The control rack of our wafer mask aligner needs a plug-in driver card that turns logic signals into switched currents for panel lamps and optocouplers.
The rack, its backplane and its wiring exist and will not change.

1. Twelve channels, each with a 5 V TTL input and an output that switches its load to ground. Loads drop 1.5 to 2.2 V, run from 4.75 to 5.25 V and need 20 to 55 mA.
2. One output shorted to the supply, for any time, must not damage the card. The rack fuses the supply.
3. Eight channels switch on with a low input, four with a high. In the second group of six, each channel's sense must be changeable later on the same board.
4. One channel of that group also pulls a shared line below 1.5 V. The line limits itself to 10 mA.
5. Mates with a 31-pole DIN 41617 socket: 1.0 mm pins at 2.5 mm, staggered in rows 3.5 and 8.5 mm above the card's face. Pins 1, 2 ground; 3-8 and 26-31 inputs; 9-14 and 20-25 outputs; 15, 16 +5 V; 19 shared line.
6. Runs in 3U guides for cards 160 x 100 x 1.6 mm. Keep 2.5 mm along both guided edges free of parts. Neighbouring cards leave 13 mm above the board and 2.5 mm below.
7. Plugging in takes up to 60 N. Only the socket's grip holds the card, so keep it under 100 g. It is pulled by hand: leave 5 mm clear at the free edge, apart from our flat 7 mm inspection label.
8. Still rack air, 5 to 60 °C.
9. Bench repair with a soldering iron. Replacing one output switch must leave the others in place.
10. 200 cards a year, at 60 euros each, built and tested, with no part-specific tooling.
11. The maker is a small electronics workshop. It etches copper gaps no finer than 0.4 mm and has one solder wave.

The designer's answer:

**What the twelve channels must survive**

1. The output current sets the limiting resistor. The highest current comes at 5.25 V with a 1.5 V load and about 0.1 V across the switch, which leaves 3.65 V. The lowest comes at 4.75 V with a 2.2 V load and 0.4 V across the switch, which leaves 2.15 V. With 5% resistors, 20 to 55 mA allows about 70 to 102 ohm. I take 82 ohm, which gives 25 to 47 mA.

2. The short circuit sets its rating. (5.25 - 0.1)² / 78 = 0.34 W, so a 0.25 W resistor would overheat and a 0.5 W one holds.

3. Plugging in puts 60 N on the plug, directed into the board. The solder joints should not be what carries it.

**Switches that can be replaced one at a time**

4. A Darlington array would put seven switches in one package. It loses twice. One failed switch takes its neighbours out with it, and about 0.9 V across the switch plus 0.7 V across a diode puts the shared line at 1.6 V, over the limit. I use twelve separate 2N2219 transistors, which saturate below 0.4 V. They are rated 0.8 A, far more than the load needs. A smaller can would also work, but the board outline is fixed, so the room saved has no value.

5. Each base is driven through 470 ohm: (3.2 - 0.75) / 470 = 5.2 mA. At 47 mA of load, plus 10 mA where the shared line joins, the transistor needs a gain of only 11.

6. The first group needs six inverting gates. The second needs six, then six more in series so that either sense is available. That makes 18 gates, or three 7404 hex inverters. Spare holes let a base resistor in the second group move to the other sense.

7. A 1N4004 diode joins one collector to pin 19. The line then sits at about 0.4 + 0.7 = 1.1 V.

**Routing a loop with almost no crossings**

8. The pin order suggests the layout: inputs at the ends of the plug, outputs further in, 5 V in the middle. Each channel runs from its outer pin through chip and base resistor to a transistor near the long edge, then back through its output resistor to an inner pin. The transistors therefore stand in two rows of six, at 37.5 mm either side of the centre line. A single row across the card would need 11 x 10 + 9.2 = 119 mm, more than its width. A single row along the card fits, but the second group's tracks would have to span the card's width to reach it.

9. Both rows turn their emitters outward, to a ground border that runs round three sides. At 5 mm wide and 35 µm thick, 420 mm of it has about 0.04 ohm. All twelve loads, 0.56 A, drop 0.02 V at most.

10. Two crossings per bank remain: 5 V over the outputs, and a chip's ground out to the border. A 0.8 mm hole with a 1.8 mm land leaves 2.54 - 1.8 = 0.74 mm between chip legs. A 0.4 mm track with two 0.4 mm gaps needs 1.2 mm, so nothing can pass there. A second layer of tracks would solve it, but the resistors lie flat on the part side, so that side would need resist too. Four bare wire links cost less. All tracks stay on the solder side.

**Live cans, 10 mm apart**

11. Each can is connected to its collector. At 10 mm pitch the 9.2 mm flanges clear each other by 0.8 mm, or 0.5 mm after the leads' play in their holes. A 2 mm nylon spacer under each keeps it upright and off the plated rims of its own lead holes.

**Fixing the plug within 2.5 mm of underside**

12. The plug is a stock DIN 41617 part in glass-filled polyester with gilded brass pins, so it needs no tooling. Two tubular brass rivets, 3 mm with a 0.5 mm wall, hold its ears 85 mm apart. An M3 nut or pan head below would take 2.4 mm and leave only 0.1 mm in the slot. The rivet's flange takes 0.5 mm.

13. Each rivet has π/4 x (3² - 2²) = 3.93 mm² of section. Shear is 30 / 3.93 = 7.6 MPa. The push acts on average 5.9 mm above the board and tilts the plug about the heel of its ears, 3.5 mm behind the rivets: 60 x 5.9 / 3.5 = 101 N, or 13 MPa of tension in each. Together that is √(13² + 3 x 7.6²) = 18.5 MPa, and even soft brass yields only at about 75 MPa.

14. An M3 washer under each flare spreads the squeeze over about 28 mm² of plastic, where the flare alone would bear on 6 mm².

**Keeping the 5 V clean**

15. A 10 µF tantalum bead sits at the far end of the middle supply track. Each chip also gets a 100 nF capacitor. The supply legs are at opposite corners, 17 mm apart, so I put the capacitor on the solder side and hook its leads round those two legs. This needs no holes or tracks. Its 2.3 mm body uses most of the 2.5 mm available.

**A bare free edge**

16. An aluminium front panel with handle and screws would add about 23 g to an 80 g card and break the 100 g limit. The card is gripped by its own edge. The bead capacitor comes closest, 5.9 mm from it.

**Making, at 200 a year**

- Board: FR4, drilled, plated, etched, coated with resist on the solder side, tinned and routed. Four drill sizes: 0.8 mm for most leads, 1.1 mm for the diode, 1.3 mm for plug pins, 3.1 mm for rivets.
- Links: 0.6 mm tinned copper wire, cut and bent to two spans, 7.5 and 20 mm.
- Everything else is bought from stock. All resistors share one 12.5 mm lead span.

**Assembly**

1. Test the bare board for opens and shorts.
2. Lower the plug's tails into their holes and lay washers on the ears. Push the rivets up from below and roll them over. This comes first, while no part lies loose. The punch may be 7 mm across, because the plug's bar stands 3.8 mm from the rivet's axis.
3. Insert links and resistors, then diode, chips, spacers, transistors and bead capacitor.
4. Pass the solder wave and clip the leads to 1.5 mm.
5. Hook on the three bypass capacitors, solder them by hand, then wash and dry.
6. Test every channel and apply the label.

**Check against the brief**

- Need 1, output current: to be tested. It works out at 25 to 47 mA, but the 7404's high level, which drives the bases, is not guaranteed at 5 mA. If the drive proves too weak, the 74ACT04 guarantees that current and fits the same holes.
- Need 2, shorted output: met, 0.34 W in a 0.5 W resistor. The card has no fuse and relies on the rack's.
- Need 3, senses: provided for, with 18 gates and six pairs of spare holes. The tracks that set them aren't in the program and are to be checked.
- Need 4, shared line: about 1.1 V by calculation, to be tested together with the base drive. The diode has no resistor in series, so the line must keep to its own 10 mA limit.
- Need 5, socket: met in size, 31 pins over 75 mm, rows at 3.5 and 8.5 mm. The pins' functions depend on the same missing tracks.
- Need 6, guides and slot: met, except that the room below isn't shown. The board is 160 x 100 x 1.6 mm. Parts keep 4.0 mm from the guided edges at the washers and more elsewhere. They stand 11 mm above and 2.3 mm below, which leaves only 0.2 mm below, so the bypass capacitors must be soldered tight against the board. A slight bow would use that up: before release, the board needs a flatness limit or the capacitors a slimmer body.
- Need 7, push: rivet stress met, 18.5 MPa against 75. The rivet holes have 0.1 to 0.2 mm of slack, so whether the clamped ears slip and load the solder joints is to be tested.
- Need 7, mass: met, about 80 g: board 47, plug 12, transistors and spacers 13, chips 3, the rest about 5.
- Need 7, grip and label: met, 5.9 mm clear apart from the flat label.
- Need 8, temperature: parts are rated 0 to 70 °C. The card gives off about 2 W with typical loads, and its warming in still air is to be tested.
- Need 9, repair: met, one transistor per channel. The bypass capacitors must come off before a chip does.
- Need 10, cost: not costed. Stock parts, one layer of tracks and wire links serve it, and none needs its own tooling. Parts, board and labour must still be added up against 60 euros.
- Need 11, workshop limits: one wave pass does all but six joints. The program holds no tracks, so the copper gaps are to be checked against 0.4 mm.

design.py (build123d, millimetres) builds the pieces and their assembly, and ends with product, the parts list, where each made piece names the folder of its shop programs. Its other words: bodies: what moves as one, the first standing still; joins: how the copies of a body hold; order: each copy with the way it comes from, and how far; stands: false if it is held, hung or bolted down; mounted: what a wall, door or bench holds; set: formed after fitting; part_of: the larger machine; yearly: how many are made in a year; spec: the ratings, loads, sizes and flows of such a product.

FILE: design.py
"""Twelve-channel driver card of a mask aligner: a 3U Eurocard with a 31-pin plug."""
from build123d import *

# Board: IEC 60297 3U. Places count from the middle of the plug's edge.
BOARD_L, BOARD_W = 160, 100
BOARD_T = 1.6  # for standard card guides
TAIL = 1.5  # clipped leads under the board
LEAD_DEPTH = BOARD_T + TAIL
GRID = 2.5
LEAD_HOLE, DIODE_HOLE, PIN_HOLE, RIVET_HOLE = 0.8, 1.1, 1.3, 3.1

# Plug: DIN 41617, 31 poles, male, angled; its body is a plain bar with two ears
POLES, PIN_PITCH, PIN_D = 31, 2.5, 1.0
PIN_FREE, PIN_POINT, PIN_TIP_D, PIN_BEND = 7, 1.2, 0.4, 1.5
LOWER_X, UPPER_X = 7, 9.5  # tails of the odd and the even pins
LOWER_Z, UPPER_Z = 3.5, 8.5  # their heights over the board
PLUG_FRONT, PLUG_L = -0.5, 90.6
BAR_L, BAR_T, BAR_H, BAR_LIFT = 77.4, 5.5, 10, 1
EAR_W, EAR_H, EAR_HOLE = 8.5, 6, 3.2
RIVET_X, RIVET_PITCH = 4.5, 85
RIVETS = [(RIVET_X, side * RIVET_PITCH / 2) for side in (1, -1)]
RIVET_D, RIVET_WALL = 3, 0.5  # DIN 7340
FLARE_D, FLARE_H, RIVET_EDGE = 4.2, 0.8, 0.4
RIVET_HEAD = 4.5  # under the board
WASHER_D, WASHER_BORE, WASHER_T = 7, 3.2, 0.5

# Transistors: TO-39
CAN_D, CAN_H, CAN_EDGE, CAN_LIFT = 8.2, 6.4, 0.6, 2
FLANGE_D, FLANGE_T, TAB = 9.2, 0.4, 0.8
CAN_LEAD_D, CAN_LEAD_R = 0.5, 2.54
CAN_LEADS = [(0, CAN_LEAD_R), (-CAN_LEAD_R, 0), (0, -CAN_LEAD_R)]  # emitter, base, collector
SPACER_D, SPACER_HOLE = 7.5, 0.7  # a spacer seats each live can upright, clear of the holes' plated rims
BANK, CAN_PITCH, CAN_Y = 6, 10, 37.5
UPPER_BANK = [98.2 + i * CAN_PITCH for i in range(BANK)]
LOWER_BANK = [95.5 + i * CAN_PITCH for i in range(BANK)]

# Inverters: DIP-14
DIP_L, DIP_W, DIP_H, DIP_LIFT, DIP_DRAFT, DIP_CORNER = 19.4, 6.5, 3.3, 0.6, 7, 0.5
DIP_PITCH, DIP_ROWS = 2.54, 7.62
DIP_MID = DIP_LIFT + DIP_H / 2
NOTCH_W, NOTCH_L, DIMPLE_D, DIMPLE_Y, MARK_DEPTH = 1.8, 2.6, 1.5, -8.2, 0.5  # alike on all three
LEG_T, LEG_W, SHOULDER_W, LEG_BEND = 0.25, 0.5, 1.4, 0.4
DIP_LEGS = [(side * DIP_ROWS / 2, side * i * DIP_PITCH) for side in (-1, 1) for i in range(-3, 4)]

# Tantalum bead, bent over toward the free edge
BEAD_D, BEAD_WAIST, BEAD_L, BEAD_START = 3.7, 3.3, 7.6, 0.9
BEAD_FOOT_D, BEAD_FOOT_L, BEAD_LEAD_D, BEAD_LEAD_L, BEAD_BEND = 1.8, 2.6, 0.5, 2.8, 0.6
BEAD_LEADS = [(0, GRID / 2), (0, -GRID / 2)]

# Diode: DO-41
DIODE_D, DIODE_L, DIODE_EDGE = 2.7, 5.2, 0.2
DIODE_Z = DIODE_D / 2
DIODE_LEAD_D, DIODE_BEND = 0.8, 1.2
DIE_GAP = 1  # between the leads, inside the body

# Bypass capacitors: an axial ceramic under each chip, on the solder side, hooked round legs 14 and 7
BYPASS_D, BYPASS_L, BYPASS_EDGE = 2.3, 3, 0.6
BYPASS_LEAD_D, BYPASS_BEND, BYPASS_HOOK = 0.5, 0.6, 1.4
BOARD_Z = BYPASS_D  # the solder side; the slot leaves 2.5 under it
PARTS_Z = BOARD_Z + BOARD_T

# Wire links and sticker
LINK_D, LINK_H, LINK_BEND = 0.6, 1, 1
SHORT_SPAN = 3 * GRID
LONG_SPAN = 8 * GRID
STICKER_D, STICKER_T, STICKER_AT = 7, 0.2, (155.4, 21.2)

# Places of the parts: x, y, turn. Unturned, an axial part or a link has its first lead at -x.
AXIAL_SPAN, DIODE_SPAN, OUTPUT_Y = 5 * GRID, 6 * GRID, 21.4
CANS = [(x, CAN_Y, 0) for x in UPPER_BANK] + [(x, -CAN_Y, 180) for x in LOWER_BANK]
CHIPS = [(44.8, 30.3, 180), (42.4, -29.9, 0), (69.7, -27.2, 0)]
EMPTY_CHIP = (72.2, 30.3, 180)
# Resistors, by channel, are placed with the board.
BASE_RESISTORS = [
    (86.8, 32.8, 0), (86.8, 27.8, 0), (86.8, 22.7, 0), (56.2, 26.6, -90), (60.7, 24.1, -90), (63.7, 21.6, -90),
    (84.6, -32.5, 0), (82.2, -29.5, 0), (82.2, -24.7, 0), (60.8, -26.1, 90), (54, -23.6, 90), (51, -21.1, 90)]
OUTPUT_RESISTORS = [(x, OUTPUT_Y, -90) for x in UPPER_BANK] + [(x, -OUTPUT_Y, 90) for x in LOWER_BANK]
SHORT_LINKS = [(51.5, 41.6, 90), (65.9, -41.3, -90)]
LONG_LINKS = [(68.4, 10.3, -90), (76.2, -9.6, 90)]
DIODE = (120.5, -14.7, 90)
BEAD = (145.6, 1.3, 0)


def on_board(x, y, turn=0):
    return Location((x, y, PARTS_Z), (0, 0, turn))


def under_board(x, y, turn):
    return Location((x, y, BOARD_Z - BYPASS_D / 2), (0, 0, turn))


def placed(place, points):
    """Where a part's leads meet the board."""
    return [tuple((on_board(*place) * Pos(point)).position)[:2] for point in points]


def ends(span):
    return [(-span / 2, 0), (span / 2, 0)]


def family(letter, first, places, points):
    return {f"{letter}{n}": placed(place, points) for n, place in enumerate(places, first)}


PINS = [(UPPER_X if i % 2 else LOWER_X, (POLES // 2 - i) * PIN_PITCH) for i in range(POLES)]
LEADS = {  # the holes of each part, by pin number
    "J1": PINS,
    **family("U", 1, CHIPS, DIP_LEGS),
    **family("Q", 1, CANS, CAN_LEADS),
    **family("R", 1, BASE_RESISTORS + OUTPUT_RESISTORS, ends(AXIAL_SPAN)),
    **family("R", 25, SHORT_LINKS, ends(SHORT_SPAN)),
    **family("R", 27, LONG_LINKS, ends(LONG_SPAN)),
    **family("D", 1, [DIODE], ends(DIODE_SPAN)),
    **family("C", 1, [BEAD], BEAD_LEADS),
}
DRILLS = dict.fromkeys(LEADS, LEAD_HOLE) | {"J1": PIN_HOLE, "D1": DIODE_HOLE}
# Spare holes for other fittings. In the lower bank, a base resistor moved into them reverses its channel's sense.
SPARES = [
    (53.8, 32.8), (58.4, 30.3), (66, 27.8), (53.8, 20.3), (90.6, 35.4), (90.6, 30.3), (90.6, 25.3), (90.6, 20.3),
    (103, 22.8), (103, 32.6), (113, 30.3), (123, 30.3), (123, 17.6),
    (48.7, -14.8), (48.7, -27.3), (56.3, -17.4), (56.3, -29.9), (58.4, -19.9), (58.4, -32.3),
    (78.3, -22.1), (78.3, -27.2), (76, -34.8), (83.3, -17.4), (90.8, -22.2), (90.8, -27.3), (88.4, -34.9),
    (113, 17.6), (83.3, -4.6)]  # the last two end the inner ground tracks


def make_board():
    with BuildPart() as board:
        with BuildSketch():
            Rectangle(BOARD_L, BOARD_W, align=(Align.MIN, Align.CENTER))
            for size in sorted(set(DRILLS.values())):
                with Locations([hole for ref in LEADS if DRILLS[ref] == size for hole in LEADS[ref]]):
                    Circle(size / 2, mode=Mode.SUBTRACT)
            with Locations(SPARES):
                Circle(LEAD_HOLE / 2, mode=Mode.SUBTRACT)
            with Locations(RIVETS):
                Circle(RIVET_HOLE / 2, mode=Mode.SUBTRACT)
        extrude(amount=BOARD_T)
    return board.part


def make_plug_body():
    corner = (Align.MIN, Align.CENTER, Align.MIN)
    ear_l = (PLUG_L - BAR_L) / 2
    with BuildPart() as body:
        with Locations((PLUG_FRONT, 0, BAR_LIFT)):
            Box(BAR_T, BAR_L, BAR_H, align=corner)
        with Locations([(PLUG_FRONT, side * (BAR_L + ear_l) / 2) for side in (1, -1)]):
            Box(EAR_W, ear_l, EAR_H, align=corner)
        with Locations(RIVETS):
            Hole(EAR_HOLE / 2)
        with BuildSketch(Plane.YZ.offset(PLUG_FRONT)):
            with Locations([(y, LOWER_Z if x == LOWER_X else UPPER_Z) for x, y in PINS]):
                Circle(PIN_D / 2)
        extrude(amount=BAR_T, mode=Mode.SUBTRACT)
    return body.part


def make_pin(tail_x, height):
    tip_x = PLUG_FRONT - PIN_FREE - tail_x
    with BuildPart() as pin:
        with BuildLine(Plane.XZ):
            FilletPolyline((0, -LEAD_DEPTH), (0, height), (tip_x + PIN_POINT, height), radius=PIN_BEND)
        with BuildSketch(Plane.XY.offset(-LEAD_DEPTH)):
            Circle(PIN_D / 2)
        sweep()
        with Locations(Location((tip_x + PIN_POINT / 2, 0, height), (0, -90, 0))):
            Cone(PIN_D / 2, PIN_TIP_D / 2, PIN_POINT)
    return pin.part


def make_lower_pin():
    return make_pin(LOWER_X, LOWER_Z)


def make_upper_pin():
    return make_pin(UPPER_X, UPPER_Z)


def make_rivet():
    """As set: the flange lies under the board, the flare on the washer."""
    grip = BOARD_T + EAR_H + WASHER_T
    with BuildPart() as rivet:
        for diameter, start, height in (RIVET_HEAD, -RIVET_WALL, RIVET_WALL), (RIVET_D, 0, grip), (FLARE_D, grip, FLARE_H):
            with BuildSketch(Plane.XY.offset(start)):
                Circle(diameter / 2)
            extrude(amount=height)
        Hole(RIVET_D / 2 - RIVET_WALL)
        rims = rivet.edges().filter_by(GeomType.CIRCLE).group_by(Axis.Z)
        fillet(rims[0] + rims[-1], RIVET_EDGE)
    return rivet.part


def make_washer():
    with BuildPart() as washer:
        with BuildSketch():
            Circle(WASHER_D / 2)
            Circle(WASHER_BORE / 2, mode=Mode.SUBTRACT)
        extrude(amount=WASHER_T)
    return washer.part


def make_transistor():
    with BuildPart() as can:
        with BuildSketch(Plane.XY.offset(CAN_LIFT)):
            Circle(CAN_D / 2)
        extrude(amount=CAN_H)
        fillet(can.edges().sort_by(Axis.Z)[-1], CAN_EDGE)
        with BuildSketch(Plane.XY.offset(CAN_LIFT)):
            Circle(FLANGE_D / 2)
            with PolarLocations(FLANGE_D / 2, 1, start_angle=45):  # the tab marks the emitter
                Rectangle(2 * TAB, TAB)
        extrude(amount=FLANGE_T)
        with BuildSketch(Plane.XY.offset(CAN_LIFT)):
            with Locations(CAN_LEADS):
                Circle(CAN_LEAD_D / 2)
        extrude(amount=-CAN_LIFT - LEAD_DEPTH)
    return can.part


def make_spacer():
    with BuildPart() as spacer:
        with BuildSketch():
            Circle(SPACER_D / 2)
            with Locations(CAN_LEADS):
                Circle(SPACER_HOLE / 2, mode=Mode.SUBTRACT)
        extrude(amount=CAN_LIFT)
    return spacer.part


def make_inverter():
    with BuildPart() as chip:
        with BuildSketch(Plane.XY.offset(DIP_MID)):
            RectangleRounded(DIP_W, DIP_L, DIP_CORNER)
        extrude(amount=LEG_T / 2)
        extrude(chip.faces().sort_by(Axis.Z)[-1], amount=(DIP_H - LEG_T) / 2, taper=DIP_DRAFT)
        mirror(about=Plane.XY.offset(DIP_MID))
        with BuildSketch(Plane.XY.offset(DIP_LIFT + DIP_H)):
            with Locations((0, DIP_L / 2)):  # the notch marks pin 1
                RectangleRounded(NOTCH_W, 2 * NOTCH_L, DIP_CORNER)
            with Locations((0, DIMPLE_Y)):
                Circle(DIMPLE_D / 2)
        extrude(amount=-MARK_DEPTH, mode=Mode.SUBTRACT)
    return chip.part


def make_inverter_leg():
    with BuildPart() as leg:
        with BuildLine(Plane.XZ):
            FilletPolyline((0, 0), (0, DIP_MID), ((DIP_W - DIP_ROWS) / 2, DIP_MID), radius=LEG_BEND)
        with BuildSketch():
            Rectangle(LEG_T, SHOULDER_W)
        sweep()
        with BuildSketch():
            Rectangle(LEG_T, LEG_W)
        extrude(amount=-LEAD_DEPTH)
    return leg.part


def make_capacitor():
    axis = Plane.XY.offset(BEAD_D / 2)
    tip = BEAD_START + BEAD_L
    with BuildPart() as bead:
        with Locations([(BEAD_START + BEAD_FOOT_L / 2, y, BEAD_D / 2) for _, y in BEAD_LEADS]):
            Cylinder(BEAD_FOOT_D / 2, BEAD_FOOT_L, rotation=(0, 90, 0))  # the dip runs down each lead
        fillet(bead.edges().filter_by(GeomType.CIRCLE), 0.4 * BEAD_FOOT_D)
        with BuildSketch(axis):
            with BuildLine():
                Spline((BEAD_START, 0), (BEAD_START + BEAD_FOOT_L, BEAD_WAIST / 2), (tip - BEAD_D / 2, BEAD_D / 2), (tip, 0),
                       tangents=((0, 1), (0, -1)))
                Line((tip, 0), (BEAD_START, 0))
            make_face()
        revolve(axis=Axis(axis.origin, axis.x_dir))
        with BuildSketch(Plane.YZ):
            with Locations([(y, BEAD_D / 2) for _, y in BEAD_LEADS]):
                Circle(BEAD_LEAD_D / 2)
        extrude(amount=BEAD_LEAD_L, mode=Mode.SUBTRACT)
    return bead.part


def make_lead(diameter, reach, height, bend):
    """A wire that rises from its hole and turns toward +x."""
    with BuildPart() as lead:
        with BuildLine(Plane.XZ):
            FilletPolyline((0, -LEAD_DEPTH), (0, height), (reach, height), radius=bend)
        with BuildSketch(Plane.XY.offset(-LEAD_DEPTH)):
            Circle(diameter / 2)
        sweep()
    return lead.part


def make_capacitor_lead():
    return make_lead(BEAD_LEAD_D, BEAD_LEAD_L, BEAD_D / 2, BEAD_BEND)


def make_axial(diameter, length, edge, lead_d, height=0):
    """A round body along x, with a seat for a lead in each end."""
    with BuildPart() as body:
        with Locations(Location((0, 0, height), (0, 90, 0))):
            Cylinder(diameter / 2, length)
            fillet(body.edges().filter_by(GeomType.CIRCLE), edge)
            Cylinder(lead_d / 2, length, mode=Mode.SUBTRACT)
            Cylinder(lead_d / 2, DIE_GAP)
    return body.part


def make_diode():
    return make_axial(DIODE_D, DIODE_L, DIODE_EDGE, DIODE_LEAD_D, DIODE_Z)


def make_diode_lead():
    return make_lead(DIODE_LEAD_D, (DIODE_SPAN - DIE_GAP) / 2, DIODE_Z, DIODE_BEND)


def make_bypass_capacitor():
    return make_axial(BYPASS_D, BYPASS_L, BYPASS_EDGE, BYPASS_LEAD_D)


def make_bypass_lead():
    """Runs midway between a chip's rows, then round the tail of a corner leg."""
    leg_x, leg_y = DIP_LEGS[-1]
    x, y = leg_x + (LEG_T + BYPASS_LEAD_D) / 2, leg_y + LEG_W / 2 + BYPASS_BEND
    with BuildPart() as lead:
        with BuildLine():
            FilletPolyline((0, DIE_GAP / 2), (0, y), (x, y), (x, y - BYPASS_HOOK), radius=BYPASS_BEND)
        with BuildSketch(Plane.XZ.offset(-DIE_GAP / 2)):
            Circle(BYPASS_LEAD_D / 2)
        sweep()
    return lead.part


def make_link(span):
    with BuildPart() as link:
        with BuildLine(Plane.XZ):
            FilletPolyline((-span / 2, -LEAD_DEPTH), (-span / 2, LINK_H), (span / 2, LINK_H), (span / 2, -LEAD_DEPTH), radius=LINK_BEND)
        with BuildSketch(Plane.XY.offset(-LEAD_DEPTH)):
            with Locations((-span / 2, 0)):
                Circle(LINK_D / 2)
        sweep()
    return link.part


def make_short_link():
    return make_link(SHORT_SPAN)


def make_long_link():
    return make_link(LONG_SPAN)


def make_sticker():
    with BuildPart() as sticker:
        with BuildSketch():
            Circle(STICKER_D / 2)
        extrude(amount=STICKER_T)
    return sticker.part


if __name__ == "__main__":
    lower_pin, upper_pin, rivet, washer = make_lower_pin(), make_upper_pin(), make_rivet(), make_washer()
    transistor, inverter, leg = make_transistor(), make_inverter(), make_inverter_leg()
    capacitor_lead, diode_lead = make_capacitor_lead(), make_diode_lead()
    bypass, bypass_lead = make_bypass_capacitor(), make_bypass_lead()
    short_link, long_link, spacer = make_short_link(), make_long_link(), make_spacer()
    assembly = Compound(children=[
        Location((0, 0, BOARD_Z)) * make_board(),  # Board-1
        on_board(0, 0) * make_plug_body(),  # Plug body-1
        *[on_board(*hole) * lower_pin for hole in PINS[::2]],  # Lower pin
        *[on_board(*hole) * upper_pin for hole in PINS[1::2]],  # Upper pin
        *[Location((x, y, BOARD_Z)) * rivet for x, y in RIVETS],  # Rivet
        *[on_board(x, y) * Pos(Z=EAR_H) * washer for x, y in RIVETS],  # Washer
        *[on_board(*place) * spacer for place in CANS],  # Spacer
        *[on_board(*place) * transistor for place in CANS],  # Transistor
        *[on_board(*place) * inverter for place in CHIPS],  # Inverter
        *[on_board(*place) * Pos(x, y) * Rot(Z=180 if x < 0 else 0) * leg for place in CHIPS for x, y in DIP_LEGS],  # Inverter leg
        on_board(*BEAD) * make_capacitor(),  # Capacitor-1
        *[on_board(*hole) * capacitor_lead for hole in LEADS["C1"]],  # Capacitor lead
        on_board(*DIODE) * make_diode(),  # Diode-1
        *[on_board(*DIODE) * Rot(Z=turn) * Pos(X=-DIODE_SPAN / 2) * diode_lead for turn in (0, 180)],  # Diode lead
        *[on_board(*place) * short_link for place in SHORT_LINKS],  # Short link
        *[on_board(*place) * long_link for place in LONG_LINKS],  # Long link
        *[under_board(*place) * Rot(Z=90) * bypass for place in CHIPS],  # Bypass capacitor
        *[under_board(*place) * Rot(Z=turn) * bypass_lead for place in CHIPS for turn in (180, 0)],  # Bypass lead
        on_board(*STICKER_AT) * make_sticker(),  # Sticker-1
    ])


def copies(piece, places):
    return [f"{piece}-{n + 1}" for n in range(len(places))]


def from_above(names):
    return {"put": names, "from": [0, 0, 1], "travel": 20}


def from_below(names):
    return from_above(names) | {"from": [0, 0, -1]}


PLUG = "DIN 41617 plug, 31 poles, male, angled, 2 A"
INVERTER = "7404 hex inverter, DIP-14, 5 V"
RECTIFIER = "1N4004 rectifier diode, DO-41, 1 A"
CAPACITOR = "tantalum bead capacitor 10 uF 16 V"
BYPASS = "axial ceramic capacitor 100 nF 50 V X7R, 2.3 x 3"
pins = copies("Lower pin", PINS[::2]) + copies("Upper pin", PINS[1::2])
short_links, long_links = copies("Short link", SHORT_LINKS), copies("Long link", LONG_LINKS)
legs = copies("Inverter leg", len(CHIPS) * DIP_LEGS)
supply_legs = legs[6::7]  # 7 and 14 of each chip
bypass_leads = copies("Bypass lead", supply_legs)
cans = copies("Transistor", CANS)
bead_leads, diode_leads = copies("Capacitor lead", LEADS["C1"]), copies("Diode lead", LEADS["D1"])
rivets, washers = copies("Rivet", RIVETS), copies("Washer", RIVETS)

product = {
    "name": "Mask aligner driver card",
    "yearly": 200,
    "part_of": "mask aligner",
    "stands": False,
    "mounted": ["Board-1"],  # by its long edges in the rack's guides; the socket's friction keeps it in
    "pieces": {
        "Board": {"folder": "board", "material": "FR4", "finish": "#a8966a translucent plastic"},
        "Short link": {"folder": "short_link", "material": "copper", "finish": "tin"},
        "Long link": {"folder": "long_link", "material": "copper", "finish": "tin"},
        "Sticker": {"bought": "round self-adhesive label, 7 mm, polyester", "material": "PET", "finish": "#c4c0bc plastic", "grams": 0.01},
        "Plug body": {"bought": PLUG, "material": "PBT-GF30", "finish": "#a08a6a plastic", "grams": 7.2},
        "Lower pin": {"bought": PLUG, "material": "brass", "finish": "gold", "grams": 0.13},
        "Upper pin": {"bought": PLUG, "material": "brass", "finish": "gold", "grams": 0.18},
        "Rivet": {"bought": "tubular rivet 3 x 0.5 x 10, DIN 7340, nickel-plated brass", "material": "brass C260",
                  "finish": "nickel", "grams": 0.4, "set": True},
        "Washer": {"bought": "ISO7089 M3"},
        "Transistor": {"bought": "2N2219 NPN transistor, TO-39, 30 V 0.8 A", "material": "steel", "finish": "nickel", "grams": 1},
        "Spacer": {"bought": "TO-5 / TO-39 mounting pad, nylon, 7.5 x 2", "material": "PA6", "finish": "#d8cfb4 plastic", "grams": 0.1},
        "Inverter": {"bought": INVERTER, "material": "epoxy", "finish": "black plastic", "grams": 0.8},
        "Inverter leg": {"bought": INVERTER, "material": "copper", "finish": "tin", "grams": 0.012},
        "Capacitor": {"bought": CAPACITOR, "material": "epoxy", "finish": "#1f8a45 plastic", "grams": 0.25},
        "Capacitor lead": {"bought": CAPACITOR, "material": "copper", "finish": "tin", "grams": 0.01},
        "Bypass capacitor": {"bought": BYPASS, "material": "epoxy", "finish": "#c8961e plastic", "grams": 0.04},
        "Bypass lead": {"bought": BYPASS, "material": "copper", "finish": "tin", "grams": 0.02},
        "Diode": {"bought": RECTIFIER, "material": "epoxy", "finish": "black plastic", "grams": 0.1},
        "Diode lead": {"bought": RECTIFIER, "material": "copper", "finish": "tin", "grams": 0.05},
    },
    "bodies": {"card": ["Board-1"]},
    "joins": [
        *[[name, "Board-1", "solder"] for name in pins + short_links + long_links + legs + cans + bead_leads + diode_leads],
        *[[*pair, "stake"] for pair in zip(rivets, washers)],
        *[[*pair, "solder"] for pair in zip(bypass_leads, supply_legs)],
        ["Sticker-1", "Board-1", "glue"],
    ],
    "order": [
        {"put": ["Board-1"]},
        from_above(["Plug body-1"] + pins),
        from_above(washers),
        from_below(rivets),  # rolled over by a punch of 7 at most, before any loose part goes in
        from_above(short_links + long_links),
        from_above(["Diode-1"] + diode_leads),
        from_above(copies("Inverter", CHIPS) + legs),
        from_above(copies("Spacer", CANS)),
        from_above(cans),
        from_above(["Capacitor-1"] + bead_leads),  # then all leads pass through the solder wave
        from_below(copies("Bypass capacitor", CHIPS) + bypass_leads),  # soldered by hand, before the wash
        from_above(["Sticker-1"]),
    ],
    "spec": {
        "size": [BOARD_L - PLUG_FRONT + PIN_FREE, BOARD_W, PARTS_Z + BAR_LIFT + BAR_H],
        "grams": 80, "volts": 5, "watts": 2, "range_c": [0, 70],  # watts on the card with all channels on, loads apart
        "mates": [
            ["Plug body-1", "DIN 41617 31-pole plug", [PLUG_FRONT, 0, PARTS_Z + BAR_LIFT + BAR_H / 2], [-1, 0, 0]],
            ["Board-1", "IEC 60297 3U card guides"],
        ],
        "loads": [{"on": "Plug body-1", "newtons": 60, "way": [1, 0, 0]}],  # plugging in
    },
}
